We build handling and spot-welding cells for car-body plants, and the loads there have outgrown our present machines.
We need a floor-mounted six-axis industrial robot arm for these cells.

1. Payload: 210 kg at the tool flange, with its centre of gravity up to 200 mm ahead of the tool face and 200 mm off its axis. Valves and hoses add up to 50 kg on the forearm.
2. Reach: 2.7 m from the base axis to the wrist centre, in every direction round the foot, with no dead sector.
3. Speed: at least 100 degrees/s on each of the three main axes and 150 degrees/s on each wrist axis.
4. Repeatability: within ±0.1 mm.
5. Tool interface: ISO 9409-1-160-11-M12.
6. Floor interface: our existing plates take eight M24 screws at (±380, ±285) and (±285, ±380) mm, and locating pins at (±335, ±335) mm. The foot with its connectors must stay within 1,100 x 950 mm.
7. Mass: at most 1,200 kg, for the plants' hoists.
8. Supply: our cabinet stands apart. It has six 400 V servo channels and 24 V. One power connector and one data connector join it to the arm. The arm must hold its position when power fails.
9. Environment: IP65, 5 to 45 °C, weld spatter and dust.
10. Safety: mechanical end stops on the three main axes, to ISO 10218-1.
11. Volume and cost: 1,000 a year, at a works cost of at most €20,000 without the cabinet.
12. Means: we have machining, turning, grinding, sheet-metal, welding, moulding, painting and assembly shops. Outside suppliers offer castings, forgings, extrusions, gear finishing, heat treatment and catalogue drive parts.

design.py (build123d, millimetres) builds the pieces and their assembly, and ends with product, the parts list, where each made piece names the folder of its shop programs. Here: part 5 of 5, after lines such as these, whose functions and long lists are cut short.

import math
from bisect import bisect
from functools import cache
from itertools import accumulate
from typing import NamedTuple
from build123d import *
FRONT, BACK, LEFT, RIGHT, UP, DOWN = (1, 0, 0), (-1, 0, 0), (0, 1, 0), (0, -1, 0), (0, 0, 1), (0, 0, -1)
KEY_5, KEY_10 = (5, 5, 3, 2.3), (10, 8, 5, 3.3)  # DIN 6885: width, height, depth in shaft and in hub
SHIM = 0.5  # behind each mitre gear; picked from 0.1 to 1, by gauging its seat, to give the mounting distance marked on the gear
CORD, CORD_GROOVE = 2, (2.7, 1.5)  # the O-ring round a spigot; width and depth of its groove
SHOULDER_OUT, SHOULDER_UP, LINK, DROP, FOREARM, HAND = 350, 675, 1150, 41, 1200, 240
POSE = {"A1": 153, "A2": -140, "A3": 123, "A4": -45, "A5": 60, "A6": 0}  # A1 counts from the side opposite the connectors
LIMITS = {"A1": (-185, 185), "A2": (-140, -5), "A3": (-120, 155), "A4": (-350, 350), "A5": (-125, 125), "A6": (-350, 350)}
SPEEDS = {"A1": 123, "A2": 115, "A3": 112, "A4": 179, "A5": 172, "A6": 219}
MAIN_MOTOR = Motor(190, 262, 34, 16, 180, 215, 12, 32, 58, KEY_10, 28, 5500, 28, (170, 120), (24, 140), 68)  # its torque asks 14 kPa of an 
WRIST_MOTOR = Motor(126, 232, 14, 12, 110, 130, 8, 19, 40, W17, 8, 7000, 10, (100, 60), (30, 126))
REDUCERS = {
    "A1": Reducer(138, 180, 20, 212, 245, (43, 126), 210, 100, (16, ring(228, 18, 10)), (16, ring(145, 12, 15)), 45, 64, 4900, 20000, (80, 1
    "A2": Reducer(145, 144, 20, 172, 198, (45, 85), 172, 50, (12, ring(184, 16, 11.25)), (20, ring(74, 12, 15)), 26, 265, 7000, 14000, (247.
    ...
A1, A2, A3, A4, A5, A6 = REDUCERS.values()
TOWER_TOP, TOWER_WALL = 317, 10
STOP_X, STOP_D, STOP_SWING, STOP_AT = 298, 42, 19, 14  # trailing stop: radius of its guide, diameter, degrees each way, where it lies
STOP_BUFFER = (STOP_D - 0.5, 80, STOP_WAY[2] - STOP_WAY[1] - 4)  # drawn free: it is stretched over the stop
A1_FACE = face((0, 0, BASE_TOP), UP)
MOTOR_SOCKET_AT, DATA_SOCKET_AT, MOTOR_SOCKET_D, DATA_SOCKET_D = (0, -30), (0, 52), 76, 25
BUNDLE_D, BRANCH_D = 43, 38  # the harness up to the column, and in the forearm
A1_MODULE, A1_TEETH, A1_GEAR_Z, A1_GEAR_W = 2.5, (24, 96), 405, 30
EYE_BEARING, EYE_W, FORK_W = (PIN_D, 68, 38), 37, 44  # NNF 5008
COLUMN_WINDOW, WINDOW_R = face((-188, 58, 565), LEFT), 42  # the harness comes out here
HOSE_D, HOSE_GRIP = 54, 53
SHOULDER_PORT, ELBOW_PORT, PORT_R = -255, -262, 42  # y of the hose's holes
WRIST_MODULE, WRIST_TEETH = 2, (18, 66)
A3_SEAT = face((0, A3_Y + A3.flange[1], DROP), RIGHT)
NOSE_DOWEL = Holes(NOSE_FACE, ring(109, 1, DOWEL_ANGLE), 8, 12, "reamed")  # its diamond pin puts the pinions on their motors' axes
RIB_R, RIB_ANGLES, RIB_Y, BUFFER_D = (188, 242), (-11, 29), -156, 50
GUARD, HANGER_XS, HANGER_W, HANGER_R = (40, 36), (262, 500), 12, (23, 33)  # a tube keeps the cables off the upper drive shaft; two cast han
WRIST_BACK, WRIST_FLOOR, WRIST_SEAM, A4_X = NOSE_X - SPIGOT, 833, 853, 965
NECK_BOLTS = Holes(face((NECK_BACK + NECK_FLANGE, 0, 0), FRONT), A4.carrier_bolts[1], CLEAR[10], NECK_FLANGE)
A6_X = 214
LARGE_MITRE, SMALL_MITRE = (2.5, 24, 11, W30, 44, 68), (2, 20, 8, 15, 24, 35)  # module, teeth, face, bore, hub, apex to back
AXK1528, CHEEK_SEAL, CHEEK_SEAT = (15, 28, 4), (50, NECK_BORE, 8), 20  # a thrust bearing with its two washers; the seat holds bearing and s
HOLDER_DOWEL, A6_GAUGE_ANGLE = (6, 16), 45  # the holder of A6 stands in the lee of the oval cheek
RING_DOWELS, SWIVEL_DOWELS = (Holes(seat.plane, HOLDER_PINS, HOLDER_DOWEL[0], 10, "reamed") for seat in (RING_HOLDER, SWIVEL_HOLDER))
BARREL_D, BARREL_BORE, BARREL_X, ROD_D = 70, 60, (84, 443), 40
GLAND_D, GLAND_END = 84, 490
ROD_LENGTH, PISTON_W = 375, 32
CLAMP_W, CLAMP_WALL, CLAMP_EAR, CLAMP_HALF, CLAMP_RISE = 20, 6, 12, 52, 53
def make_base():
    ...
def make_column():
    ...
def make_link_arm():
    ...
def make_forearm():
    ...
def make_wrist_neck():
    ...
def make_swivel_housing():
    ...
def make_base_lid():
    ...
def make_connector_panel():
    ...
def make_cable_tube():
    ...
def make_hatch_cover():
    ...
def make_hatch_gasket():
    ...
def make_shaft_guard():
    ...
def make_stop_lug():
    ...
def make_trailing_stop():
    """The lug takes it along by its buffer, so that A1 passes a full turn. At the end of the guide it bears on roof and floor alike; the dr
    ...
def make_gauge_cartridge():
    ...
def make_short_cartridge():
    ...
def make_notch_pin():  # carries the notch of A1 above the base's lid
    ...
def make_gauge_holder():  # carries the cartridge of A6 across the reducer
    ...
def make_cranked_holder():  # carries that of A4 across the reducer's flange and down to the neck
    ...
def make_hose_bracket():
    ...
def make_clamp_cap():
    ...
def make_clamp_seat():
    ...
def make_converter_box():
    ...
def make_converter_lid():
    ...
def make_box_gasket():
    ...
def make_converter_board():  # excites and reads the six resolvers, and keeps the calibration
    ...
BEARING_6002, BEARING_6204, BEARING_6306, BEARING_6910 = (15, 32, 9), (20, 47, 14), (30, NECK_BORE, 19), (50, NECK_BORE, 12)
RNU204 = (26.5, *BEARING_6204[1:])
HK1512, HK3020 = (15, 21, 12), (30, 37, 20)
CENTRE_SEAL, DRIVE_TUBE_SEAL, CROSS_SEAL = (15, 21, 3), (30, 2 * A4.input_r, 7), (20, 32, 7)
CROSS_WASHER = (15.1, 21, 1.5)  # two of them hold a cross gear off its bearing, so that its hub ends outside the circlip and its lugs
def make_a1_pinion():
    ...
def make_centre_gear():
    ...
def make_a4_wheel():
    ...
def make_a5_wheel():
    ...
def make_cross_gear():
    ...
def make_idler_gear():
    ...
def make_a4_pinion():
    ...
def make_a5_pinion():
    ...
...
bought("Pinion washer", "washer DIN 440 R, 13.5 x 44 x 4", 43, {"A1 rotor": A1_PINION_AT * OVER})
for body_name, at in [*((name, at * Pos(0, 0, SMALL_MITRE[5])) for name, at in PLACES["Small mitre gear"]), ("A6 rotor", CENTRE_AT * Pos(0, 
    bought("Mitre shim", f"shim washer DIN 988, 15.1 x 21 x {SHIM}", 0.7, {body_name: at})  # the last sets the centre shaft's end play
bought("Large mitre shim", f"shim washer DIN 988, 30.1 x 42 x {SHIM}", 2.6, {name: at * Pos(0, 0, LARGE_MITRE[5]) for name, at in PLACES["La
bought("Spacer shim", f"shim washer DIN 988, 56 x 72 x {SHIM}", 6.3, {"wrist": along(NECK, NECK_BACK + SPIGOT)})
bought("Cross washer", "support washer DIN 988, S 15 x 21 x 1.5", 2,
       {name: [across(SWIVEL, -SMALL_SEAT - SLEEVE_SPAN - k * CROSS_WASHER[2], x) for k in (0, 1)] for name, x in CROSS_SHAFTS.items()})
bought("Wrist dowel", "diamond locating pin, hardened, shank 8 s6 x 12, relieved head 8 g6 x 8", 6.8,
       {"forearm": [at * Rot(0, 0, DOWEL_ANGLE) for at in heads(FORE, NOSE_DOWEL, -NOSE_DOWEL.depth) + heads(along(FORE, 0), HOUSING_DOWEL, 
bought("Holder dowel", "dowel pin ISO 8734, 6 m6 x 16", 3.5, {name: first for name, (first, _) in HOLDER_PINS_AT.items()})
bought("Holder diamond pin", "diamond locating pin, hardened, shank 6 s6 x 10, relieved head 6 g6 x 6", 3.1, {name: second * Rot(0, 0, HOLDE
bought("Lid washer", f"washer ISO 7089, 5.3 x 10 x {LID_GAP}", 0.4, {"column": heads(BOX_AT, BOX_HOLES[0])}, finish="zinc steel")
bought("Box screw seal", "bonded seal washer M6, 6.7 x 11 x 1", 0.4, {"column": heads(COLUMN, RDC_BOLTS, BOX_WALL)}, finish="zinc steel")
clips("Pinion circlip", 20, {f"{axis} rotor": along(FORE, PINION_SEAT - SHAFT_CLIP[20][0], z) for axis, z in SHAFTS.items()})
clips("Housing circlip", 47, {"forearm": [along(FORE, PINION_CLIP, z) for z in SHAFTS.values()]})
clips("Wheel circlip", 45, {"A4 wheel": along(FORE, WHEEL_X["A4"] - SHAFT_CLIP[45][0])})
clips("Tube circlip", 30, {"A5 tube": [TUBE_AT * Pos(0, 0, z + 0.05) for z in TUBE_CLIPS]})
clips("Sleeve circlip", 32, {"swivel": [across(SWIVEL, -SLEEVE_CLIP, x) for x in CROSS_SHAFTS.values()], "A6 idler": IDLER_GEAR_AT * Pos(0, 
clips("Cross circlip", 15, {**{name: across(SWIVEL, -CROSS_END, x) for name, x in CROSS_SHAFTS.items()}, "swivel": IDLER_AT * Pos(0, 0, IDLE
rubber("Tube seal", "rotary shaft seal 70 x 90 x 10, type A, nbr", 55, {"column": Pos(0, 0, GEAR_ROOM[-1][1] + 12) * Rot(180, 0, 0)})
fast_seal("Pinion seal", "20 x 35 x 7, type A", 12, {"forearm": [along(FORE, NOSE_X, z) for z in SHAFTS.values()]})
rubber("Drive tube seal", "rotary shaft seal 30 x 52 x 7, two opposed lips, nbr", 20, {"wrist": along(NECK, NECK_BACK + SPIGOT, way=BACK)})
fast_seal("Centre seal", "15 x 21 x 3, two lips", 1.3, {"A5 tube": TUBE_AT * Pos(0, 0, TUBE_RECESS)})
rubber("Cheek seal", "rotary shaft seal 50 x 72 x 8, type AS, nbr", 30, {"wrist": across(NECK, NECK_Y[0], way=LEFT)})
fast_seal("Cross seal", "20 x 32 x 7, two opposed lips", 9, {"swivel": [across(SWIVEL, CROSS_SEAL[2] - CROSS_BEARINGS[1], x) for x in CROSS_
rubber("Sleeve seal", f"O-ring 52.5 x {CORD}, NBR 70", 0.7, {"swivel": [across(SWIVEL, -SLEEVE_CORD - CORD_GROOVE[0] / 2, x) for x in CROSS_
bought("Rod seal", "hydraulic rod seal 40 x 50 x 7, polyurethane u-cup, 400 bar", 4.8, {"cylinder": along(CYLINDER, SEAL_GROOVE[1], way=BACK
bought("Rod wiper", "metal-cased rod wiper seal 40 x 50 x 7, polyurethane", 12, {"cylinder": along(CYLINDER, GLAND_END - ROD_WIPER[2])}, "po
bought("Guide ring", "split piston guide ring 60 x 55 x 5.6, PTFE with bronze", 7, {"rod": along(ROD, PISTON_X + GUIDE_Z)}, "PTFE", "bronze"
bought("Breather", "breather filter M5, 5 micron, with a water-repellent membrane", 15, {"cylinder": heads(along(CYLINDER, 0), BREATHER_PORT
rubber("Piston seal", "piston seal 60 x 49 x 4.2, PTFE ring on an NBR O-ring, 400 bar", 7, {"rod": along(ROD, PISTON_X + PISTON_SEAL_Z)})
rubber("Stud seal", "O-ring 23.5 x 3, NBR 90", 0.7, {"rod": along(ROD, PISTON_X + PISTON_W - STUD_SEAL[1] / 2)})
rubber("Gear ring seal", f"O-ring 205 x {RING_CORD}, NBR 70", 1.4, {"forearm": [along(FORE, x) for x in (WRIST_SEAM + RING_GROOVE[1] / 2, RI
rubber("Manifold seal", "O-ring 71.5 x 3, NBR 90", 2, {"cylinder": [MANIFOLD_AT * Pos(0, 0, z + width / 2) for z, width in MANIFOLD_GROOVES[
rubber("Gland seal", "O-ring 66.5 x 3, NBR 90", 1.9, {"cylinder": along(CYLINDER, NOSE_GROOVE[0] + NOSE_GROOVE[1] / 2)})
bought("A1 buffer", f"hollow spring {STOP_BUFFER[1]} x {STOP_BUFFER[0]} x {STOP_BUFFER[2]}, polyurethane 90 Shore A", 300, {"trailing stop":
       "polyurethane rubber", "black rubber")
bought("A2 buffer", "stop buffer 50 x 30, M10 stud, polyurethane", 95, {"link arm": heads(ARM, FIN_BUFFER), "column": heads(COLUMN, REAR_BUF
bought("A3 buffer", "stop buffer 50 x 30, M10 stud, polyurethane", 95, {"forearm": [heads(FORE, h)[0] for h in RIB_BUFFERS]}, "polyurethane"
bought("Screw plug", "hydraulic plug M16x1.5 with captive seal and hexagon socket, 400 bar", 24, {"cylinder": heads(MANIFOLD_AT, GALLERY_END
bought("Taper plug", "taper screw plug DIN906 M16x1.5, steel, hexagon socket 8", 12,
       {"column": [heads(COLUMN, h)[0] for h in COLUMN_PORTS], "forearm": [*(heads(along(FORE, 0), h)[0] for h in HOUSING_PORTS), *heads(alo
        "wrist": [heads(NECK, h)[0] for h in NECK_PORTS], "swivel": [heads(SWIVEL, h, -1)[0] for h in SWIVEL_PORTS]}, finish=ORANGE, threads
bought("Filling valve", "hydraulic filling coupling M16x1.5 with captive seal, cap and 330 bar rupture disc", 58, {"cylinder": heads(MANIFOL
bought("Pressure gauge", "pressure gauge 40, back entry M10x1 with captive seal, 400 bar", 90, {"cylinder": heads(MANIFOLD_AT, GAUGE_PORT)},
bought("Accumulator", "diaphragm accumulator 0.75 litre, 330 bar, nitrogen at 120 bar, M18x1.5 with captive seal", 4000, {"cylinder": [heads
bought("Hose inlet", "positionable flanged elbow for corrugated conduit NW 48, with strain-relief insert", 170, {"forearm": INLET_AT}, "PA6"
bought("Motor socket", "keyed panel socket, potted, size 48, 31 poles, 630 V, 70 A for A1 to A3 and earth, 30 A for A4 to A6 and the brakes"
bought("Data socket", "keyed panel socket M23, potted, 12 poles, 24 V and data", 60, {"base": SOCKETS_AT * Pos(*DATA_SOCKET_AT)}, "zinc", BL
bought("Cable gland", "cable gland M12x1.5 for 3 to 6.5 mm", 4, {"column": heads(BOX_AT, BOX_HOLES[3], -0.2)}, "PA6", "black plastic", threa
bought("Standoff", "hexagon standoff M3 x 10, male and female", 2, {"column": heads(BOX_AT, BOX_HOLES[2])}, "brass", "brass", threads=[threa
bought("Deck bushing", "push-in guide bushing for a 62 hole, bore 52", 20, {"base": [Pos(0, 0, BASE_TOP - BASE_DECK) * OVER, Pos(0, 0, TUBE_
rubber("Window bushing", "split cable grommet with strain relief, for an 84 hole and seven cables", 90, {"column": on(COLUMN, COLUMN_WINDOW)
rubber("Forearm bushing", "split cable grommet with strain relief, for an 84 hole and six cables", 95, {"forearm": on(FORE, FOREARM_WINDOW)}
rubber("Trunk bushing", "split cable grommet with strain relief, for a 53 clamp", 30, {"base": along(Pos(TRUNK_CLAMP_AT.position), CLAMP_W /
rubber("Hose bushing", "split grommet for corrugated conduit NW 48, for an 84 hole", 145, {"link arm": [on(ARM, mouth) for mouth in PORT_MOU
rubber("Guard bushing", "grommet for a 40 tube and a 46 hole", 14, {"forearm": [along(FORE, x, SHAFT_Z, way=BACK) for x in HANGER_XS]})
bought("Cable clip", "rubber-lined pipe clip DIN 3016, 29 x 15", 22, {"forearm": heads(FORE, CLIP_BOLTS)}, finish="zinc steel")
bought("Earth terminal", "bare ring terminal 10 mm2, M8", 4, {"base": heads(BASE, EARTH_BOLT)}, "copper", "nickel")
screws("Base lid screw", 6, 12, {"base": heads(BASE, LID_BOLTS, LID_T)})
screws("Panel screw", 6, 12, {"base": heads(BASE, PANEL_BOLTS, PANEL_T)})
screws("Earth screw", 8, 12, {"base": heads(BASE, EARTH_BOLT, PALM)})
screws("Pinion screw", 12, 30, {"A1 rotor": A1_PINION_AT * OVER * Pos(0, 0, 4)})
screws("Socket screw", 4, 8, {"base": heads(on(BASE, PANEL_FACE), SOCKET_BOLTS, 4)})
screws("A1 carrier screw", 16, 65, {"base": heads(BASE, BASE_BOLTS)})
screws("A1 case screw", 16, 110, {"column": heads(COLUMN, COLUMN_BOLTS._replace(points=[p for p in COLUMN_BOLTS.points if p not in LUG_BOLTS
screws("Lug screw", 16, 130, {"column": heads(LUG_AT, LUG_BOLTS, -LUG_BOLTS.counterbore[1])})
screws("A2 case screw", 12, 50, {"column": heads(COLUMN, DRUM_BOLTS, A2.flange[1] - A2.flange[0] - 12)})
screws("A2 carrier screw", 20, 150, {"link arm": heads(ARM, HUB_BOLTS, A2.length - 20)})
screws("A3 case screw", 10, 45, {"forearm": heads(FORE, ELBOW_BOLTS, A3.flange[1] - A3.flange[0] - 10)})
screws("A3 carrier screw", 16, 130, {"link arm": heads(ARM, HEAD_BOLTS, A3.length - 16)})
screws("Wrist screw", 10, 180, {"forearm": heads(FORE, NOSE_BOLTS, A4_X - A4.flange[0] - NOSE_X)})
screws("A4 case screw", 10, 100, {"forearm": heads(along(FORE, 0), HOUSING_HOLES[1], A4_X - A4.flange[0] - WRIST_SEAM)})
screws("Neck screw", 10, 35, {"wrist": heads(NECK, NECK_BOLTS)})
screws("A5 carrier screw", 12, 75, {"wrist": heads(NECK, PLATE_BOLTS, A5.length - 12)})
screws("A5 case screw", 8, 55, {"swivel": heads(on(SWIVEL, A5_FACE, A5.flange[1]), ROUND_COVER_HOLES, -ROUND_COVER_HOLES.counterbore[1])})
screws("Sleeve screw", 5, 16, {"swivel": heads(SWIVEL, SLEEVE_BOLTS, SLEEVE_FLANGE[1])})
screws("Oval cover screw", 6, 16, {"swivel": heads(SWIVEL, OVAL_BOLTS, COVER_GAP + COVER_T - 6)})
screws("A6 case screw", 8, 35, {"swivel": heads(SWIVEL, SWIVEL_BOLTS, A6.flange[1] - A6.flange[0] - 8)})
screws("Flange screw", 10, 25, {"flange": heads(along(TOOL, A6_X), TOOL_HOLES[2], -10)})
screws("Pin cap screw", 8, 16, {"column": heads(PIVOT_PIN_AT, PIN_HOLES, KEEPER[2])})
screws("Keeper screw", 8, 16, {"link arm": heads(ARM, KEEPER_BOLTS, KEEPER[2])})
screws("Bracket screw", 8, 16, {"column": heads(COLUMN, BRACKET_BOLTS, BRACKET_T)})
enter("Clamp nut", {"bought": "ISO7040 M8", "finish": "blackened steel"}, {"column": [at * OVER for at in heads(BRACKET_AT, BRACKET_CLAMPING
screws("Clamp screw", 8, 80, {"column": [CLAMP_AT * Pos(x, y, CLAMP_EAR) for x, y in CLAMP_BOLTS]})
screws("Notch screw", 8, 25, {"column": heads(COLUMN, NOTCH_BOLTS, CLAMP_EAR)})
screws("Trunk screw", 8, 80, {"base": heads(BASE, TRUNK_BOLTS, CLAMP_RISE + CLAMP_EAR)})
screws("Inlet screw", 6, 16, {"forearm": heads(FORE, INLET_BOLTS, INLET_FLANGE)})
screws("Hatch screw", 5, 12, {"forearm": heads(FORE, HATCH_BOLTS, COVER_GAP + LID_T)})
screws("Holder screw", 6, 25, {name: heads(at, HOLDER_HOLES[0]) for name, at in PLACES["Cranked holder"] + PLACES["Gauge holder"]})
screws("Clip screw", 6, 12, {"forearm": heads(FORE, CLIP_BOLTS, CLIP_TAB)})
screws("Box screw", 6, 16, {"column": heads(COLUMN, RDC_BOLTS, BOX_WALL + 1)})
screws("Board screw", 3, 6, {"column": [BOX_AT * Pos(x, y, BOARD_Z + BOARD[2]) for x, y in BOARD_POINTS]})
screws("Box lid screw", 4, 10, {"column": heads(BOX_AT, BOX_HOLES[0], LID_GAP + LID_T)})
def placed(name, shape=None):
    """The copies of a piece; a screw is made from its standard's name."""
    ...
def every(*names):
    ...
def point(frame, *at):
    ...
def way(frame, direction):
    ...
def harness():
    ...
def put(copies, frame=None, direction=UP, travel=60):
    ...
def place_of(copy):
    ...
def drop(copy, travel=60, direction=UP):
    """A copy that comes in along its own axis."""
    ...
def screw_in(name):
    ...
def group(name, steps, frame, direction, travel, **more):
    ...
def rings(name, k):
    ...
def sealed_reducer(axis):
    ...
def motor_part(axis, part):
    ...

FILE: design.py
def motor_unit(axis):
    name, _, k = motor_part(axis, "bearing").rpartition("-")
    return [motor_part(axis, part) for part in ("case", "stator", "brake", "resolver", "rotor")] + [f"{name}-{2 * int(k) - 1}", f"{name}-{2 * int(k)}"]


def fit_motor(axis, *first):
    at = place_of(motor_part(axis, "case"))
    steps = group(f"{axis} motor", [put(motor_unit(axis)), drop(motor_part(axis, "seal"), 70, DOWN), *first], at, UP, 120)
    return [*steps, screw_in(f"{axis} motor screw"), *plug_in(axis) * (axis != "A6")]


def plug_in(axis):
    return [drop(every("Main power plug", "Power plug")[int(axis[1]) - 1], 14), drop(f"Resolver plug-{axis[1]}", 14)]


def key_in(copy):
    return drop(copy, 10, FRONT)


def fit_pinion(k, axis):
    """While the pinion is pressed in, a tube through the seal's seat backs the ball bearing's inner ring."""
    return [put(rings("Pinion bearing", k), FORE, FRONT, 90), drop(f"Pinion spacer-{k}", 80), drop(f"Pinion roller bearing-{k}"), drop(f"Housing circlip-{k}"), drop(f"{axis} pinion-1", 130),
            drop(f"Pinion circlip-{k}", 80, DOWN), drop(f"Pinion seal-{k}", 60, DOWN)]


def fit_cartridge(k):
    """Both gears are pressed on at the bench, with the far end of the shaft on the anvil: no force goes through the balls."""
    shaft = [put(f"Cross shaft-{k}"), drop(f"Cross seal-{k}"), put(rings("Cross bearing", 2 * k - 1), SWIVEL, LEFT), put(rings("Cross bearing", 2 * k), SWIVEL, RIGHT)]
    return group(f"cartridge {k}", [put(f"Bearing sleeve-{k}"), drop(f"Sleeve seal-{k}", 80, DOWN), *group(f"cross shaft {k}", shaft, SWIVEL, RIGHT, 110), drop(f"Sleeve circlip-{k}"),
                                    drop(f"Cross washer-{2 * k - 1}"), drop(f"Cross washer-{2 * k}"), key_in(f"Gear key-{2 * k + 1}"), drop(f"Cross gear-{k}", 60, DOWN), drop(f"Cross circlip-{k}"),
                                    drop(f"Mitre shim-{k + 1}", 30, DOWN), key_in(f"Gear key-{2 * k}"), drop(f"Small mitre gear-{k + 1}", 30, DOWN)], SWIVEL, RIGHT, 140)


def fit_drive_shaft(k):
    ends = [step for n in (2 * k - 1, 2 * k) for step in (drop(f"Shaft coupling-{n}", 40, DOWN), drop(f"Spring pin-{n}", 40))]
    return group(f"drive shaft {k}", [put(f"Drive shaft-{k}"), *ends], FORE, BACK, 980)

def assembly_order():
    # The column lies in a turnover stand, foot up, while reducer and base go onto it: all their screws are tightened from above, through the base's open underside.
    base = [put("Base-1"), drop("Cable tube-1"), drop("Deck bushing-1", 20), {"put": ["A1 buffer-1"], "path": [list(way(BASE, (-3, 4, 0)) * 200), [0, 0, 150]]}, drop("Trailing stop-1", 110), drop("Earth terminal-1", 20), screw_in("Earth screw"),
            put("Clamp seat-2", BASE), put("Trunk bushing-1", BASE), put("Clamp cap-3", BASE), screw_in("Trunk screw"), drop("Deck bushing-2", 20),
            drop("Notch pin-1", 30), drop("Base lid-1", 30), screw_in("Base lid screw")]
    column = [put("Column-1"), put("Tube seal-1", BASE, DOWN, 120), *group("A1 gear", [*sealed_reducer("A1"), drop("Centre gear-1")], BASE, DOWN, 120),
              screw_in("A1 case screw"), put("Stop lug-1", COLUMN, FRONT), screw_in("Lug screw"),
              *group("base", base, BASE, DOWN, 300, turn={"at": [0, 0, 0], "axis": UP, "angle": 90}), screw_in("A1 carrier screw")]
    centre_shaft = [put("Centre shaft-1"), key_in("Gear key-1"), drop("Small mitre gear-1", 40, DOWN), drop("Mitre shim-1", 380), drop("Thrust bearing-1", 380, DOWN)]
    # The mitre gear closes the drive tube's bore by 0.03, so that seat is sized last: honed to 21 N6 with the gear pressed on and the ball bearing masked, then washed.
    tube = [put("Drive tube-1"), drop("Tube circlip-3"), put(rings("Tube bearing", 1), FORE, FRONT), drop("Large mitre shim-1", 40, DOWN), drop("Large mitre gear-1", 40, DOWN),
            drop("Centre seal-1"), drop("Centre needle bearing-1"), *group("centre shaft", centre_shaft, FORE, FRONT, 400)]
    a4_gear = [*sealed_reducer("A4"), drop("Drive tube seal-1", 20, DOWN), drop("Tube needle bearing-1", 50, DOWN), drop("A4 wheel-1", 40, DOWN), drop("Wheel circlip-1", 20, DOWN)]
    neck_screws = [{"put": [copy], "path": [list(way(NECK, FRONT) * 40), list(way(on(NECK, NECK_BOLTS.plane), (*at, 0)) * 80)]} for copy, at in zip(every("Neck screw"), NECK_BOLTS.points)]
    wrist = [put("Wrist neck-1"), put(rings("Cheek bearing", 1), NECK, RIGHT), put("Cheek seal-1", NECK, RIGHT), *group("tube", tube, FORE, BACK, 240), drop("Bearing spacer-1", 340, DOWN),
             drop("Spacer shim-1", 200, DOWN), *group("A4 gear", a4_gear, FORE, BACK, 190), *neck_screws, drop("Tube circlip-2", 70, DOWN), drop("A5 wheel-1", 70, DOWN), drop("Tube circlip-1", 60, DOWN),
             drop("Thrust bearing-2", 40, DOWN), drop("Mitre shim-5", 40, DOWN), drop("A6 coupling-1", 40, DOWN), drop("Spring pin-5", 40),
             *group("gear ring", [put("Gear ring-1"), drop("Gear ring seal-1", 10, DOWN), drop("Gear ring seal-2", 10)], FORE, BACK, 140),
             *group("wrist housing", [put("Wrist housing-1"), drop("Wrist dowel-2", 20), *fit_pinion(1, "A4"), *fit_pinion(2, "A5")], FORE, BACK, 130), screw_in("A4 case screw"), *fit_motor("A6")]
    swivel = [put("Swivel housing-1", SWIVEL, FRONT, 260), *group("A5 gear", [*sealed_reducer("A5"), drop("Large mitre shim-2", 40, DOWN), drop("Large mitre gear-2", 40, DOWN)], SWIVEL, LEFT, 110),
              screw_in("A5 carrier screw"), drop("Round cover-1"), screw_in("A5 case screw"), *fit_cartridge(1), *fit_cartridge(2), screw_in("Sleeve screw"), drop("Idler pin-1"),
             *group("idler", [put("Idler gear-1"), put(rings("Cross bearing", 5), SWIVEL, LEFT), drop("Sleeve circlip-3", 20, DOWN)], SWIVEL, RIGHT, 60), drop("Cross circlip-3"),
             drop("Oval gasket-1"), drop("Oval cover-1"), screw_in("Oval cover screw"),
             *group("A6 gear", [*sealed_reducer("A6"), drop("Mitre shim-4", 40, DOWN), key_in("Gear key-6"), drop("Small mitre gear-4", 40, DOWN)], SWIVEL, FRONT, 80), screw_in("A6 case screw"),
             drop("Tool flange-1"), screw_in("Flange screw")]
    piston = [put("Piston rod-1"), drop("Stud seal-1", 40, DOWN), drop("Piston-1", 40, DOWN), drop("Piston seal-1", 30, DOWN), drop("Guide ring-1", 20, DOWN)]
    balancer = [put("Barrel-1"), *group("piston", piston, CYLINDER, BACK, 600), *group("manifold", [put("Manifold-1"), drop("Manifold seal-1", 20, DOWN), drop("Manifold seal-2", 20)], CYLINDER, FRONT, 300),
                *group("gland", [put("Gland-1"), drop("Rod seal-1", 70), drop("Rod bush-1"), drop("Rod wiper-1"), drop("Gland seal-1", 60, DOWN)], CYLINDER, FRONT, 240), drop("Barrel plug-1", 40, DOWN),
                put("Pivot eye-1", CYLINDER, BACK), put("Rod eye-1", CYLINDER, FRONT), *(put(rings("Eye bearing", k), CYLINDER, RIGHT) for k in (1, 2)),
                *(drop(copy, 25) for copy in ("Screw plug-1", "Filling valve-1", "Pressure gauge-1", "Accumulator-1", "Accumulator-2", "Breather-1"))]
    link_arm = [put("Link arm-1"), *group("counterbalance", balancer, CYLINDER, (-1, 0, -0.25), 130), drop("Rod pin-1", 170), drop("Pin keeper-1"), screw_in("Keeper screw")]
    hose_clamp = [put("Hose bracket-1"), put("Clamp seat-1", BASE), put("Clamp cap-1", BASE), screw_in("Clamp screw"), put(every("Clamp nut"), BASE, DOWN, 25)]
    forearm = [put("Forearm-1"), drop("Guard bushing-1", 20), drop("Guard bushing-2", 20), drop("Shaft guard-1", 740, DOWN),
               *group("A3 gear", sealed_reducer("A3"), FORE, RIGHT, 300), screw_in("A3 case screw"), drop("A3 buffer-1", 20), drop("A3 buffer-2", 20)]
    return [*column, *fit_motor("A1", drop("A1 pinion-1", 80, DOWN), drop("Pinion washer-1"), screw_in("Pinion screw")),
            *group("A2 gear", sealed_reducer("A2"), COLUMN, RIGHT, 200), screw_in("A2 case screw"), drop("Pivot pin-1", 140), drop("A2 buffer-2", 20),
            *group("link arm", link_arm, COLUMN, RIGHT, 200), screw_in("A2 carrier screw"), *fit_motor("A2"),
            *group("forearm", forearm, FORE, LEFT, 100),
            screw_in("A3 carrier screw"), *fit_motor("A3"), drop("Wrist dowel-1", 20), *group("wrist", wrist, FORE, FRONT, 280), screw_in("Wrist screw"), *swivel, *fit_drive_shaft(1), *fit_drive_shaft(2),
            *plug_in("A6"), drop("Hatch gasket-1"), drop("Hatch cover-1"), screw_in("Hatch screw"), *fit_motor("A4"), *fit_motor("A5"), drop("Pin cap-1"), screw_in("Pin cap screw"),
            drop("A2 buffer-1", 20), drop("Converter box-1"), put(every("Box screw seal"), BOX_AT), screw_in("Box screw"), screw_in("Standoff"), screw_in("Cable gland"), drop("Converter board-1"),
            screw_in("Board screw"), drop("Box gasket-1"), put(every("Lid washer"), BOX_AT), drop("Converter lid-1"), screw_in("Box lid screw"),
            *group("hose clamp", hose_clamp, COLUMN, RIGHT, 150), screw_in("Bracket screw"),
            drop("Clamp cap-2", 30, LEFT), screw_in("Notch screw"), drop("Hose inlet-1"), screw_in("Inlet screw"),
            *(drop(copy, 20) for copy in every("Window bushing", "Forearm bushing", "Hose bushing", "Cable clip")), screw_in("Clip screw"),
            drop("Connector panel-1"), screw_in("Panel screw"), drop("Motor socket-1"), drop("Data socket-1"), screw_in("Socket screw"),
            *(drop(copy, 15) for copy in every("Holder dowel", "Holder diamond pin")), *(drop(copy, 20, LEFT) for copy in every("Gauge holder", "Cranked holder")),
            *(drop(copy, 35) for copy in every("Holder screw", "Gauge cartridge", "Short cartridge")), *(drop(copy, 15) for copy in every("Taper plug", "Gauge cap"))]


def joins():
    seats = {"Pinion bearing": [("Wrist housing-1", f"{axis} pinion-1") for axis in SHAFTS],
             "Cheek bearing": [("Wrist neck-1", "Bearing sleeve-1")], "Eye bearing": [("Pivot eye-1", "Pivot pin-1"), ("Rod eye-1", "Rod pin-1")]}
    pressed = [pair for name, some in seats.items() for k, seat in enumerate(some) for pair in zip(rings(name, k + 1), seat)]
    pressed += [(f"Cross bearing inner ring-{k + 1}", f"Cross shaft-{k // 2 + 1}") for k in range(4)] + [("Cross bearing outer ring-5", "Idler gear-1")]  # only the ring that turns
    pressed += [("A4 wheel-1", "A4 reducer input-1"), *zip(every("Cross gear"), every("Cross shaft")), *zip(every("Wrist dowel"), every("Forearm", "Wrist housing")),
                *((copy, "Wrist housing-1") for copy in every("Pinion roller bearing")), *zip(every("Holder dowel", "Holder diamond pin"), every("Gear ring", "Swivel housing") * 2),
                *zip(every("Drive tube seal", "Centre seal", "Cheek seal", "Cross seal"), every("A4 reducer carrier", "Drive tube", "Wrist neck", "Bearing sleeve"))]
    pressed += [("Cable tube-1", "Base-1"), ("Tube seal-1", "Column-1"), ("Centre gear-1", "A1 reducer input-1"), ("Pivot pin-1", "Column-1"),
                ("Rod pin-1", "Link arm-1"), ("Idler pin-1", "Swivel housing-1"), ("Rod bush-1", "Gland-1"), ("Rod wiper-1", "Gland-1"), ("Tube needle bearing-1", "A4 reducer input-1"),
                ("Centre needle bearing-1", "Drive tube-1"), ("Pinion seal-1", "Wrist housing-1"), ("Pinion seal-2", "Wrist housing-1"), ("Tube bearing inner ring-1", "Drive tube-1"),
                *zip(every("Large mitre gear", "Small mitre gear"), ("Drive tube-1", "A5 reducer input-1", "Centre shaft-1", "Cross shaft-1", "Cross shaft-2", "A6 reducer input-1")),
                *zip(every("Spring pin"), every("Shaft coupling", "A6 coupling")), ("A1 buffer-1", "Trailing stop-1"), ("Notch pin-1", "Base-1"),
                *zip(every("Deck bushing", "Window bushing", "Forearm bushing", "Hose bushing"), every("Base", "Cable tube", "Column", "Forearm", "Link arm", "Link arm")),
                *((copy, other) for copy in every("Guard bushing") for other in every("Forearm", "Shaft guard"))]
    snapped = zip(every("Pinion circlip", "Housing circlip", "Wheel circlip", "Tube circlip", "Sleeve circlip", "Cross circlip", "Guide ring"),
                  ("A4 pinion-1", "A5 pinion-1", *["Wrist housing-1"] * 2, "A4 reducer input-1", *["Drive tube-1"] * 3, *every("Bearing sleeve", "Idler gear", "Cross shaft", "Idler pin", "Piston")))
    glued = [(copy, f"Drive shaft-{k // 2 + 1}") for k, copy in enumerate(every("Shaft coupling"))]
    return [[*pair, "press"] for pair in pressed] + [[*pair, "snap"] for pair in snapped] + [[*pair, "glue"] for pair in glued] + [["Trunk bushing-1", "Clamp cap-3", "clamp"]]


def hinge(name, fixed, moves, frame, axis):
    joint = {"name": name, "type": "hinge", "on": fixed, "moves": moves, "at": list(frame.position), "axis": list(way(frame, axis))}
    return {**joint, "range": [end - POSE[name] for end in LIMITS[name]]} if name in LIMITS else joint


def spindle(name, fixed, copy, axis=UP):
    """A shaft that turns on and on, about the axis of one of its copies."""
    return hinge(name, fixed, name, place_of(copy), axis)


def gears(follows, drive, ratio, *between):
    return {"follows": follows, "drive": drive, "ratio": ratio, "between": list(between)}


def drive(axis, first_stage=1, **more):
    r, motor = REDUCERS[axis], MOTOR_SEATS[axis][0]
    rated = min(r.rated, round(0.85 * motor.torque * first_stage * r.ratio, -2))
    return {"joint": axis, "by": [motor_part(axis, "stator"), motor_part(axis, "rotor")], "rated": rated, "peak": 2.5 * rated, "speed": SPEEDS[axis], "brake": True, **more}


def move(seconds, *angles):
    return {"move": {axis: angle - POSE[axis] for axis, angle in zip(POSE, angles)}, "seconds": seconds}


if __name__ == "__main__":
    assembly = Compound(children=[
        *placed("Base", make_base()),  # Base
        *placed("Base lid", make_base_lid()),  # Base lid
        *placed("Connector panel", make_connector_panel()),  # Connector panel
        *placed("Cable tube", make_cable_tube()),  # Cable tube
        *placed("Trailing stop", make_trailing_stop()),  # Trailing stop
        *placed("Notch pin", make_notch_pin()),  # Notch pin
        *placed("Column", make_column()),  # Column
        *placed("Stop lug", make_stop_lug()),  # Stop lug
        *placed("Hose bracket", make_hose_bracket()),  # Hose bracket
        *placed("Clamp seat", make_clamp_seat()),  # Clamp seat
        *placed("Clamp cap", make_clamp_cap()),  # Clamp cap
        *placed("Converter box", make_converter_box()),  # Converter box
        *placed("Box gasket", make_box_gasket()),  # Box gasket
        *placed("Converter lid", make_converter_lid()),  # Converter lid
        *placed("Converter board", make_converter_board()),  # Converter board
        *placed("Centre gear", make_centre_gear()),  # Centre gear
        *placed("A1 pinion", make_a1_pinion()),  # A1 pinion
        *placed("Link arm", make_link_arm()),  # Link arm
        *placed("Forearm", make_forearm()),  # Forearm
        *placed("Shaft guard", make_shaft_guard()),  # Shaft guard
        *placed("Hatch gasket", make_hatch_gasket()),  # Hatch gasket
        *placed("Hatch cover", make_hatch_cover()),  # Hatch cover
        *placed("Wrist housing", make_wrist_housing()),  # Wrist housing
        *placed("Gear ring", make_gear_ring()),  # Gear ring
        *placed("Shaft coupling", make_shaft_coupling()),  # Shaft coupling
        *placed("A6 coupling", make_a6_coupling()),  # A6 coupling
        *placed("A4 pinion", make_a4_pinion()),  # A4 pinion
        *placed("A5 pinion", make_a5_pinion()),  # A5 pinion
        *placed("Pinion spacer", make_pinion_spacer()),  # Pinion spacer
        *placed("A4 wheel", make_a4_wheel()),  # A4 wheel
        *placed("A5 wheel", make_a5_wheel()),  # A5 wheel
        *placed("Drive tube", make_drive_tube()),  # Drive tube
        *placed("Centre shaft", make_centre_shaft()),  # Centre shaft
        *placed("Wrist neck", make_wrist_neck()),  # Wrist neck
        *placed("Bearing spacer", make_bearing_spacer()),  # Bearing spacer
        *placed("Swivel housing", make_swivel_housing()),  # Swivel housing
        *placed("Round cover", make_round_cover()),  # Round cover
        *placed("Oval gasket", make_oval_gasket()),  # Oval gasket
        *placed("Oval cover", make_oval_cover()),  # Oval cover
        *placed("Bearing sleeve", make_bearing_sleeve()),  # Bearing sleeve
        *placed("Cross shaft", make_cross_shaft()),  # Cross shaft
        *placed("Cross gear", make_cross_gear()),  # Cross gear
        *placed("Idler gear", make_idler_gear()),  # Idler gear
        *placed("Idler pin", make_idler_pin()),  # Idler pin
        *placed("Tool flange", make_tool_flange()),  # Tool flange
        *placed("Pivot eye", make_pivot_eye()),  # Pivot eye
        *placed("Barrel plug", make_barrel_plug()),  # Barrel plug
        *placed("Barrel", make_barrel()),  # Barrel
        *placed("Manifold", make_manifold()),  # Manifold
        *placed("Gland", make_gland()),  # Gland
        *placed("Piston rod", make_piston_rod()),  # Piston rod
        *placed("Piston", make_piston()),  # Piston
        *placed("Rod eye", make_rod_eye()),  # Rod eye
        *placed("Pivot pin", make_pivot_pin()),  # Pivot pin
        *placed("Rod pin", make_rod_pin()),  # Rod pin
        *placed("Pin cap", make_pin_cap()),  # Pin cap
        *placed("Pin keeper", make_pin_keeper()),  # Pin keeper
        *placed("Gauge holder", make_gauge_holder()),  # Gauge holder
        *placed("Cranked holder", make_cranked_holder()),  # Cranked holder
        *placed("Gauge cartridge", make_gauge_cartridge()),  # Gauge cartridge
        *placed("Short cartridge", make_short_cartridge()),  # Short cartridge
        *placed("Gauge cap", make_gauge_cap()),  # Gauge cap
        *placed("A1 reducer case", make_reducer_case(A1)),  # A1 reducer case
        *placed("A1 main bearing", make_main_bearing(A1)),  # A1 main bearing
        *placed("A1 reducer seal", make_reducer_seal(A1)),  # A1 reducer seal
        *placed("A1 reducer carrier", make_reducer_carrier(A1)),  # A1 reducer carrier
        *placed("A1 cycloidal disc", make_reducer_disc(A1)),  # A1 cycloidal disc
        *placed("A1 reducer input", make_reducer_input(A1)),  # A1 reducer input
        *placed("A1 case seal", make_o_ring(422, 2)),  # A1 case seal
        *placed("A1 carrier seal", make_o_ring(202, 2)),  # A1 carrier seal
        *placed("A2 reducer case", make_reducer_case(A2)),  # A2 reducer case
        *placed("A2 main bearing", make_main_bearing(A2)),  # A2 main bearing
        *placed("A2 reducer seal", make_reducer_seal(A2)),  # A2 reducer seal
        *placed("A2 reducer carrier", make_reducer_carrier(A2)),  # A2 reducer carrier
        *placed("A2 cycloidal disc", make_reducer_disc(A2)),  # A2 cycloidal disc
        *placed("A2 reducer input", make_reducer_input(A2)),  # A2 reducer input
        *placed("A2 case seal", make_o_ring(346, 2)),  # A2 case seal
        *placed("A3 reducer case", make_reducer_case(A3)),  # A3 reducer case
        *placed("A3 main bearing", make_main_bearing(A3)),  # A3 main bearing
        *placed("A3 reducer seal", make_reducer_seal(A3)),  # A3 reducer seal
        *placed("A3 reducer carrier", make_reducer_carrier(A3)),  # A3 reducer carrier
        *placed("A3 cycloidal disc", make_reducer_disc(A3)),  # A3 cycloidal disc
        *placed("A3 reducer input", make_reducer_input(A3)),  # A3 reducer input
        *placed("A3 case seal", make_o_ring(292, 2)),  # A3 case seal
        *placed("A4 reducer case", make_reducer_case(A4)),  # A4 reducer case
        *placed("A4 main bearing", make_main_bearing(A4)),  # A4 main bearing
        *placed("A4 reducer seal", make_reducer_seal(A4)),  # A4 reducer seal
        *placed("A4 reducer carrier", make_reducer_carrier(A4)),  # A4 reducer carrier
        *placed("A4 cycloidal disc", make_reducer_disc(A4)),  # A4 cycloidal disc
        *placed("A4 reducer input", make_reducer_input(A4)),  # A4 reducer input
        *placed("Neck seal", make_o_ring(74, 2)),  # Neck seal
        *placed("A5 reducer case", make_reducer_case(A5)),  # A5 reducer case
        *placed("A5 main bearing", make_main_bearing(A5)),  # A5 main bearing
        *placed("A5 reducer seal", make_reducer_seal(A5)),  # A5 reducer seal
        *placed("A5 reducer carrier", make_reducer_carrier(A5)),  # A5 reducer carrier
        *placed("A5 cycloidal disc", make_reducer_disc(A5)),  # A5 cycloidal disc
        *placed("A5 reducer input", make_reducer_input(A5)),  # A5 reducer input
        *placed("A5 case seal", make_o_ring(178, 2)),  # A5 case seal
        *placed("A6 reducer case", make_reducer_case(A6)),  # A6 reducer case
        *placed("A6 main bearing", make_main_bearing(A6)),  # A6 main bearing
        *placed("A6 reducer seal", make_reducer_seal(A6)),  # A6 reducer seal
        *placed("A6 reducer carrier", make_reducer_carrier(A6)),  # A6 reducer carrier
        *placed("A6 cycloidal disc", make_reducer_disc(A6)),  # A6 cycloidal disc
        *placed("A6 reducer input", make_reducer_input(A6)),  # A6 reducer input
        *placed("A6 case seal", make_o_ring(166, 2)),  # A6 case seal
        *placed("Main motor case", make_motor_case(MAIN_MOTOR)),  # Main motor case
        *placed("Main motor stator", make_motor_stator(MAIN_MOTOR)),  # Main motor stator
        *placed("Main motor bearing", make_motor_bearing(MAIN_MOTOR)),  # Main motor bearing
        *placed("Main motor brake", make_motor_brake(MAIN_MOTOR)),  # Main motor brake
        *placed("Main motor resolver", make_motor_resolver(MAIN_MOTOR)),  # Main motor resolver
        *placed("Main motor rotor", make_motor_rotor(MAIN_MOTOR)),  # Main motor rotor
        *placed("Main motor seal", make_o_ring(182, 2)),  # Main motor seal
        *placed("A1 motor screw"),  # A1 motor screw
        *placed("Main power plug", make_angle_plug(M40)),  # Main power plug
        *placed("Power plug", make_angle_plug(M23)),  # Power plug
        *placed("Resolver plug", make_angle_plug(M23)),  # Resolver plug
        *placed("A2 motor screw"),  # A2 motor screw
        *placed("A3 motor screw"),  # A3 motor screw
        *placed("Wrist motor case", make_motor_case(WRIST_MOTOR)),  # Wrist motor case
        *placed("Wrist motor stator", make_motor_stator(WRIST_MOTOR)),  # Wrist motor stator
        *placed("Wrist motor bearing", make_motor_bearing(WRIST_MOTOR)),  # Wrist motor bearing
        *placed("Wrist motor brake", make_motor_brake(WRIST_MOTOR)),  # Wrist motor brake
        *placed("Wrist motor resolver", make_motor_resolver(WRIST_MOTOR)),  # Wrist motor resolver
        *placed("Wrist motor rotor", make_motor_rotor(WRIST_MOTOR)),  # Wrist motor rotor
        *placed("Wrist motor seal", make_o_ring(112, 2)),  # Wrist motor seal
        *placed("A4 motor screw"),  # A4 motor screw
        *placed("A5 motor screw"),  # A5 motor screw
        *placed("A6 motor screw"),  # A6 motor screw
        *placed("Drive shaft", make_drive_shaft()),  # Drive shaft
        *placed("Large mitre gear", make_mitre_gear(*LARGE_MITRE)),  # Large mitre gear
        *placed("Small mitre gear", make_mitre_gear(*SMALL_MITRE)),  # Small mitre gear
        *placed("Pinion bearing outer ring", make_outer_ring(*BEARING_6204)),  # Pinion bearing outer ring
        *placed("Pinion bearing inner ring", make_inner_ring(*BEARING_6204)),  # Pinion bearing inner ring
        *placed("Pinion roller bearing", make_roller_bearing(*RNU204)),  # Pinion roller bearing
        *placed("Tube bearing outer ring", make_outer_ring(*BEARING_6306)),  # Tube bearing outer ring
        *placed("Tube bearing inner ring", make_inner_ring(*BEARING_6306)),  # Tube bearing inner ring
        *placed("Cheek bearing outer ring", make_outer_ring(*BEARING_6910)),  # Cheek bearing outer ring
        *placed("Cheek bearing inner ring", make_inner_ring(*BEARING_6910)),  # Cheek bearing inner ring
        *placed("Cross bearing outer ring", make_outer_ring(*BEARING_6002)),  # Cross bearing outer ring
        *placed("Cross bearing inner ring", make_inner_ring(*BEARING_6002)),  # Cross bearing inner ring
        *placed("Eye bearing outer ring", make_outer_ring(*EYE_BEARING, short=0.5)),  # Eye bearing outer ring
        *placed("Eye bearing inner ring", make_inner_ring(*EYE_BEARING)),  # Eye bearing inner ring
        *placed("Tube needle bearing", make_sleeve_bearing(*HK3020)),  # Tube needle bearing
        *placed("Centre needle bearing", make_sleeve_bearing(*HK1512)),  # Centre needle bearing
        *placed("Thrust bearing", make_washer(AXK1528[0] + 0.1, *AXK1528[1:])),  # Thrust bearing
        *placed("Rod bush", make_sleeve_bearing(*ROD_BUSH)),  # Rod bush
        *placed("Gear key", make_key(KEY_5)),  # Gear key
        *placed("Spring pin", make_spring_pin()),  # Spring pin
        *placed("Wrist dowel", make_diamond_pin(NOSE_DOWEL.d, 20, NOSE_DOWEL.depth)),  # Wrist dowel
        *placed("Holder dowel", make_dowel(*HOLDER_DOWEL)),  # Holder dowel
        *placed("Holder diamond pin", make_diamond_pin(*HOLDER_DOWEL, RING_DOWELS.depth)),  # Holder diamond pin
        *placed("Pinion washer", make_washer(13.5, 44, 4)),  # Pinion washer
        *placed("Mitre shim", make_washer(15.1, 21, SHIM)),  # Mitre shim
        *placed("Large mitre shim", make_washer(30.1, 42, SHIM)),  # Large mitre shim
        *placed("Spacer shim", make_washer(*SPACER_SHIM)),  # Spacer shim
        *placed("Cross washer", make_washer(*CROSS_WASHER)),  # Cross washer
        *placed("Lid washer", make_washer(5.3, 10, 1)),  # Lid washer
        *placed("Box screw seal", make_washer(6.7, 11, 1)),  # Box screw seal
        *placed("Pinion circlip", make_shaft_circlip(20)),  # Pinion circlip
        *placed("Housing circlip", make_bore_circlip(47)),  # Housing circlip
        *placed("Wheel circlip", make_shaft_circlip(45)),  # Wheel circlip
        *placed("Tube circlip", make_shaft_circlip(30)),  # Tube circlip
        *placed("Sleeve circlip", make_bore_circlip(32)),  # Sleeve circlip
        *placed("Cross circlip", make_shaft_circlip(15)),  # Cross circlip
        *placed("Tube seal", make_lip_seal(70, 90, 10)),  # Tube seal
        *placed("Pinion seal", make_lip_seal(*PINION_SEAL)),  # Pinion seal
        *placed("Drive tube seal", make_lip_seal(*DRIVE_TUBE_SEAL)),  # Drive tube seal
        *placed("Centre seal", make_lip_seal(*CENTRE_SEAL)),  # Centre seal
        *placed("Cheek seal", make_lip_seal(*CHEEK_SEAL)),  # Cheek seal
        *placed("Cross seal", make_lip_seal(*CROSS_SEAL)),  # Cross seal
        *placed("Sleeve seal", make_o_ring(52.5, CORD)),  # Sleeve seal
        *placed("Rod seal", make_lip_seal(*ROD_SEAL)),  # Rod seal
        *placed("Rod wiper", make_lip_seal(*ROD_WIPER)),  # Rod wiper
        *placed("Guide ring", make_guide_ring()),  # Guide ring
        *placed("Breather", make_breather()),  # Breather
        *placed("Piston seal", make_piston_seal()),  # Piston seal
        *placed("Stud seal", make_o_ring(23.5, 3)),  # Stud seal
        *placed("Gear ring seal", make_gear_ring_seal()),  # Gear ring seal
        *placed("Manifold seal", make_o_ring(71.5, 3)),  # Manifold seal
        *placed("Gland seal", make_o_ring(66.5, 3)),  # Gland seal
        *placed("A1 buffer", make_washer(*STOP_BUFFER)),  # A1 buffer
        *placed("A2 buffer", make_buffer(BUFFER_D)),  # A2 buffer
        *placed("A3 buffer", make_buffer(BUFFER_D)),  # A3 buffer
        *placed("Screw plug", make_screw_plug()),  # Screw plug
        *placed("Taper plug", make_taper_plug(16, 10)),  # Taper plug
        *placed("Reducer plug", make_taper_plug(10, 8)),  # Reducer plug
        *placed("Filling valve", make_filling_valve()),  # Filling valve
        *placed("Pressure gauge", make_pressure_gauge()),  # Pressure gauge
        *placed("Accumulator", make_accumulator()),  # Accumulator
        *placed("Hose inlet", make_hose_inlet()),  # Hose inlet
        *placed("Motor socket", make_panel_socket(MOTOR_SOCKET_D)),  # Motor socket
        *placed("Data socket", make_panel_socket(DATA_SOCKET_D)),  # Data socket
        *placed("Cable gland", make_cable_gland()),  # Cable gland
        *placed("Standoff", make_standoff()),  # Standoff
        *placed("Deck bushing", make_guide_bushing()),  # Deck bushing
        *placed("Window bushing", make_bushing(WINDOW_R, BUNDLE_D)),  # Window bushing
        *placed("Forearm bushing", make_bushing(WINDOW_R, BRANCH_D)),  # Forearm bushing
        *placed("Trunk bushing", make_bushing(HOSE_GRIP / 2, BUNDLE_D, CLAMP_W)),  # Trunk bushing
        *placed("Hose bushing", make_bushing(PORT_R, HOSE_GRIP, 30)),  # Hose bushing
        *placed("Guard bushing", make_bushing(HANGER_R[0], GUARD[0] - 0.6)),  # Guard bushing
        *placed("Cable clip", make_cable_clip()),  # Cable clip
        *placed("Earth terminal", make_earth_terminal()),  # Earth terminal
        *placed("Base lid screw"),  # Base lid screw
        *placed("Panel screw"),  # Panel screw
        *placed("Earth screw"),  # Earth screw
        *placed("Pinion screw"),  # Pinion screw
        *placed("Socket screw"),  # Socket screw
        *placed("A1 carrier screw"),  # A1 carrier screw
        *placed("A1 case screw"),  # A1 case screw
        *placed("Lug screw"),  # Lug screw
        *placed("A2 case screw"),  # A2 case screw
        *placed("A2 carrier screw"),  # A2 carrier screw
        *placed("A3 case screw"),  # A3 case screw
        *placed("A3 carrier screw"),  # A3 carrier screw
        *placed("Wrist screw"),  # Wrist screw
        *placed("A4 case screw"),  # A4 case screw
        *placed("Neck screw"),  # Neck screw
        *placed("A5 carrier screw"),  # A5 carrier screw
        *placed("A5 case screw"),  # A5 case screw
        *placed("Sleeve screw"),  # Sleeve screw
        *placed("Oval cover screw"),  # Oval cover screw
        *placed("A6 case screw"),  # A6 case screw
        *placed("Flange screw"),  # Flange screw
        *placed("Pin cap screw"),  # Pin cap screw
        *placed("Keeper screw"),  # Keeper screw
        *placed("Bracket screw"),  # Bracket screw
        *placed("Clamp nut", make_clamp_nut()),  # Clamp nut
        *placed("Clamp screw"),  # Clamp screw
        *placed("Notch screw"),  # Notch screw
        *placed("Trunk screw"),  # Trunk screw
        *placed("Inlet screw"),  # Inlet screw
        *placed("Hatch screw"),  # Hatch screw
        *placed("Holder screw"),  # Holder screw
        *placed("Clip screw"),  # Clip screw
        *placed("Box screw"),  # Box screw
        *placed("Board screw"),  # Board screw
        *placed("Box lid screw"),  # Box lid screw
    ])
    bodies = {}

    for name in PLACES:
        for copy, (body_name, _) in zip(every(name), PLACES[name]):
            bodies.setdefault(body_name, []).append(copy)
    A1_STAGE, WRIST_STAGE = A1_TEETH[1] / A1_TEETH[0], WRIST_TEETH[1] / WRIST_TEETH[0]
    STROKE = [BARREL_X[0] + PLUG_LENGTH - PISTON_X - SPAN.length, GLAND_FLOOR - PISTON_W - PISTON_X - SPAN.length]
    TRAIL = [-STOP_SWING - STOP_AT, STOP_SWING - STOP_AT]
    product = {
        "name": "Six-axis industrial robot arm, 210 kg, 2.7 m",
        "yearly": 1000,
        "pieces": PIECES,
        "bodies": bodies,
        "joins": joins(),
        "joints": [
            hinge("A1", "base", "column", on(BASE, A1_FACE, A1.length / 2), UP),
            hinge("A2", "column", "link arm", ARM, LEFT),
            hinge("A3", "link arm", "forearm", on(FORE, A3_SEAT), DOWN),
            hinge("A4", "forearm", "wrist", FORE * Pos(A4_X, 0, 0), FRONT),
            hinge("A5", "wrist", "swivel", NECK, LEFT),
            hinge("A6", "swivel", "flange", SWIVEL * Pos(A6_X, 0, 0), FRONT),
            spindle("A1 centre gear", "column", "Centre gear-1"),
            spindle("A5 rotor bearings", "forearm", motor_part("A5", "rotor"), DOWN),
            spindle("A6 front bearing", "forearm", motor_part("A6", "rotor"), DOWN),
            spindle("A6 rear bearing", "A6 front bearing", motor_part("A6", "rotor"), DOWN),
            *(spindle(f"{axis} rotor", ROLLING.get(axis, seat)[1], motor_part(axis, "rotor"), UP if seat[0] is MAIN_MOTOR else DOWN) for axis, seat in MOTOR_SEATS.items()),
            spindle("A4 wheel", "forearm", "A4 wheel-1"),
            spindle("A5 tube", "wrist", "Tube bearing inner ring-1"),
            spindle("A5 input", "wrist", "A5 reducer input-1"),
            spindle("A6 first shaft", "swivel", "Cross bearing inner ring-1"),
            spindle("A6 idler", "swivel", "Idler gear-1"),
            spindle("A6 second shaft", "swivel", "Cross bearing inner ring-3"),
            spindle("A6 input", "swivel", "A6 reducer input-1", DOWN),
            hinge("balancer swing", "column", "cylinder", CYLINDER, LEFT),
            {"name": "balancer stroke", "type": "slide", "on": "cylinder", "moves": "rod", "at": list(point(CYLINDER, GLAND_END, 0, 0)), "axis": list(way(CYLINDER, FRONT)), "range": STROKE},
            {**hinge("trailing stop", "base", "trailing stop", Pos(0, 0, TOWER_TOP - 10), UP), "range": TRAIL},  # it slides in an arc about A1
        ],
        "stops": [{"joint": "balancer stroke", "at": STROKE[0], "between": ["Piston-1", "Barrel plug-1"]}, {"joint": "balancer stroke", "at": STROKE[1], "between": ["Piston-1", "Gland-1"]},
                  *({"joint": "trailing stop", "at": end, "between": ["Trailing stop-1", "Base-1"]} for end in TRAIL)],
        "loops": [{"between": ["rod", "link arm"], "at": list(ROD.position), "axis": list(way(ROD, LEFT))}],
        "followers": [{"joint": "trailing stop", "between": ["Trailing stop-1", "Stop lug-1"], "pushed": True}],
        "couples": [
            *({**gears(seat[5], axis, -REDUCERS[axis].ratio, f"{axis} reducer input-1", f"{axis} reducer {'case' if axis == 'A5' else 'carrier'}-1"), "unit": True} for axis, seat in REDUCER_SEATS.items()),
            gears("A1 rotor", "A1 centre gear", -A1_STAGE, "A1 pinion-1", "Centre gear-1"),
            gears("A4 rotor", "A4 wheel", -WRIST_STAGE, "A4 pinion-1", "A4 wheel-1"),
            gears("A5 tube", "A5 input", 1, "Large mitre gear-1", "Large mitre gear-2"),
            gears("A5 rotor", "A5 tube", -WRIST_STAGE, "A5 pinion-1", "A5 wheel-1"),
            gears("A5 rotor bearings", "A4", -WRIST_STAGE, "A5 pinion-1", "A5 wheel-1"),
            gears("A6 front bearing", "A4", 1, "Small mitre gear-1", "Small mitre gear-2"),
            gears("A6 rear bearing", "A5", -1, "Small mitre gear-1", "Small mitre gear-2"),
            gears("A6 second shaft", "A6 input", -1, "Small mitre gear-3", "Small mitre gear-4"),
            gears("A6 idler", "A6 second shaft", -1, "Idler gear-1", "Cross gear-2"),
            gears("A6 first shaft", "A6 idler", -1, "Cross gear-1", "Idler gear-1"),
            gears("A6 rotor", "A6 first shaft", 1, "Small mitre gear-1", "Small mitre gear-2"),
        ],
        "drives": [drive("A1", A1_STAGE), drive("A2"), drive("A3"), drive("A4", WRIST_STAGE), drive("A5", WRIST_STAGE, **{"with": "A4"}), drive("A6", **{"with": "A5"})],
        "tools": [{"on": "Tool flange-1", "at": list(point(TOOL, HAND, 0, 0)), "payload_kg": 210}],
        # Supply, all from the cabinet, which also holds the six drives and the two-channel stop circuit that cuts them:
        #   400 V three-phase from each drive, fused and current-limited there: motor socket, power cable, power plug.
        #     A1 to A3 take 23 A, and 58 A for under a second (16 mm cables, 6 mm2); A4 to A6 take 9 A and 23 A (11 mm, 1.5 mm2).
        #     They are screened torsion cables for 90 degrees; six in a bundle at 40 degrees, they carry 23 A and 10 A without end.
        #   Earth: from the motor socket to a screw in the base, and by a core of each power cable to the motor cases, and so to column and forearm.
        #   24 V for the brakes, up to 2.5 A each for A1 to A3 and 1 A for the others, on a pair in each power cable; without it the springs hold every axis.
        #   24 V, 0.5 A for the converter board, fused on it, with its RS-422 line: data socket, data cable. The board makes its own 15, 5 and 3.3 V.
        #   Each resolver takes 7 V at 8 kHz from the board, and returns sine, cosine and the motor's temperature by its own cable of four screened pairs (6 mm).
        "cables": harness(),
        "order": assembly_order(),
        "show": [move(1.5, 120, -48, 88, 0, 50, 0), move(1, 120, -85, 100, 0, 75, 90), move(2, -40, -75, 70, 90, -60, 200), move(1, -40, -40, 65, 0, 65, 200), move(2, *POSE.values())],
        "stands": False,  # eight M24 hold it to the floor, and it works behind a guard
        "mounted": ["Base-1"],
        # IP65 holds for motors, gear rooms, sockets and converter box; the hollow castings that carry the harness are open
        "spec": {"grams": 1170000, "ip": 65, "volts": 400, "mates": [["Tool flange-1", "PCD 160"]], "loads": [{"in": "Barrel-1", "bar": 300}]},
    }
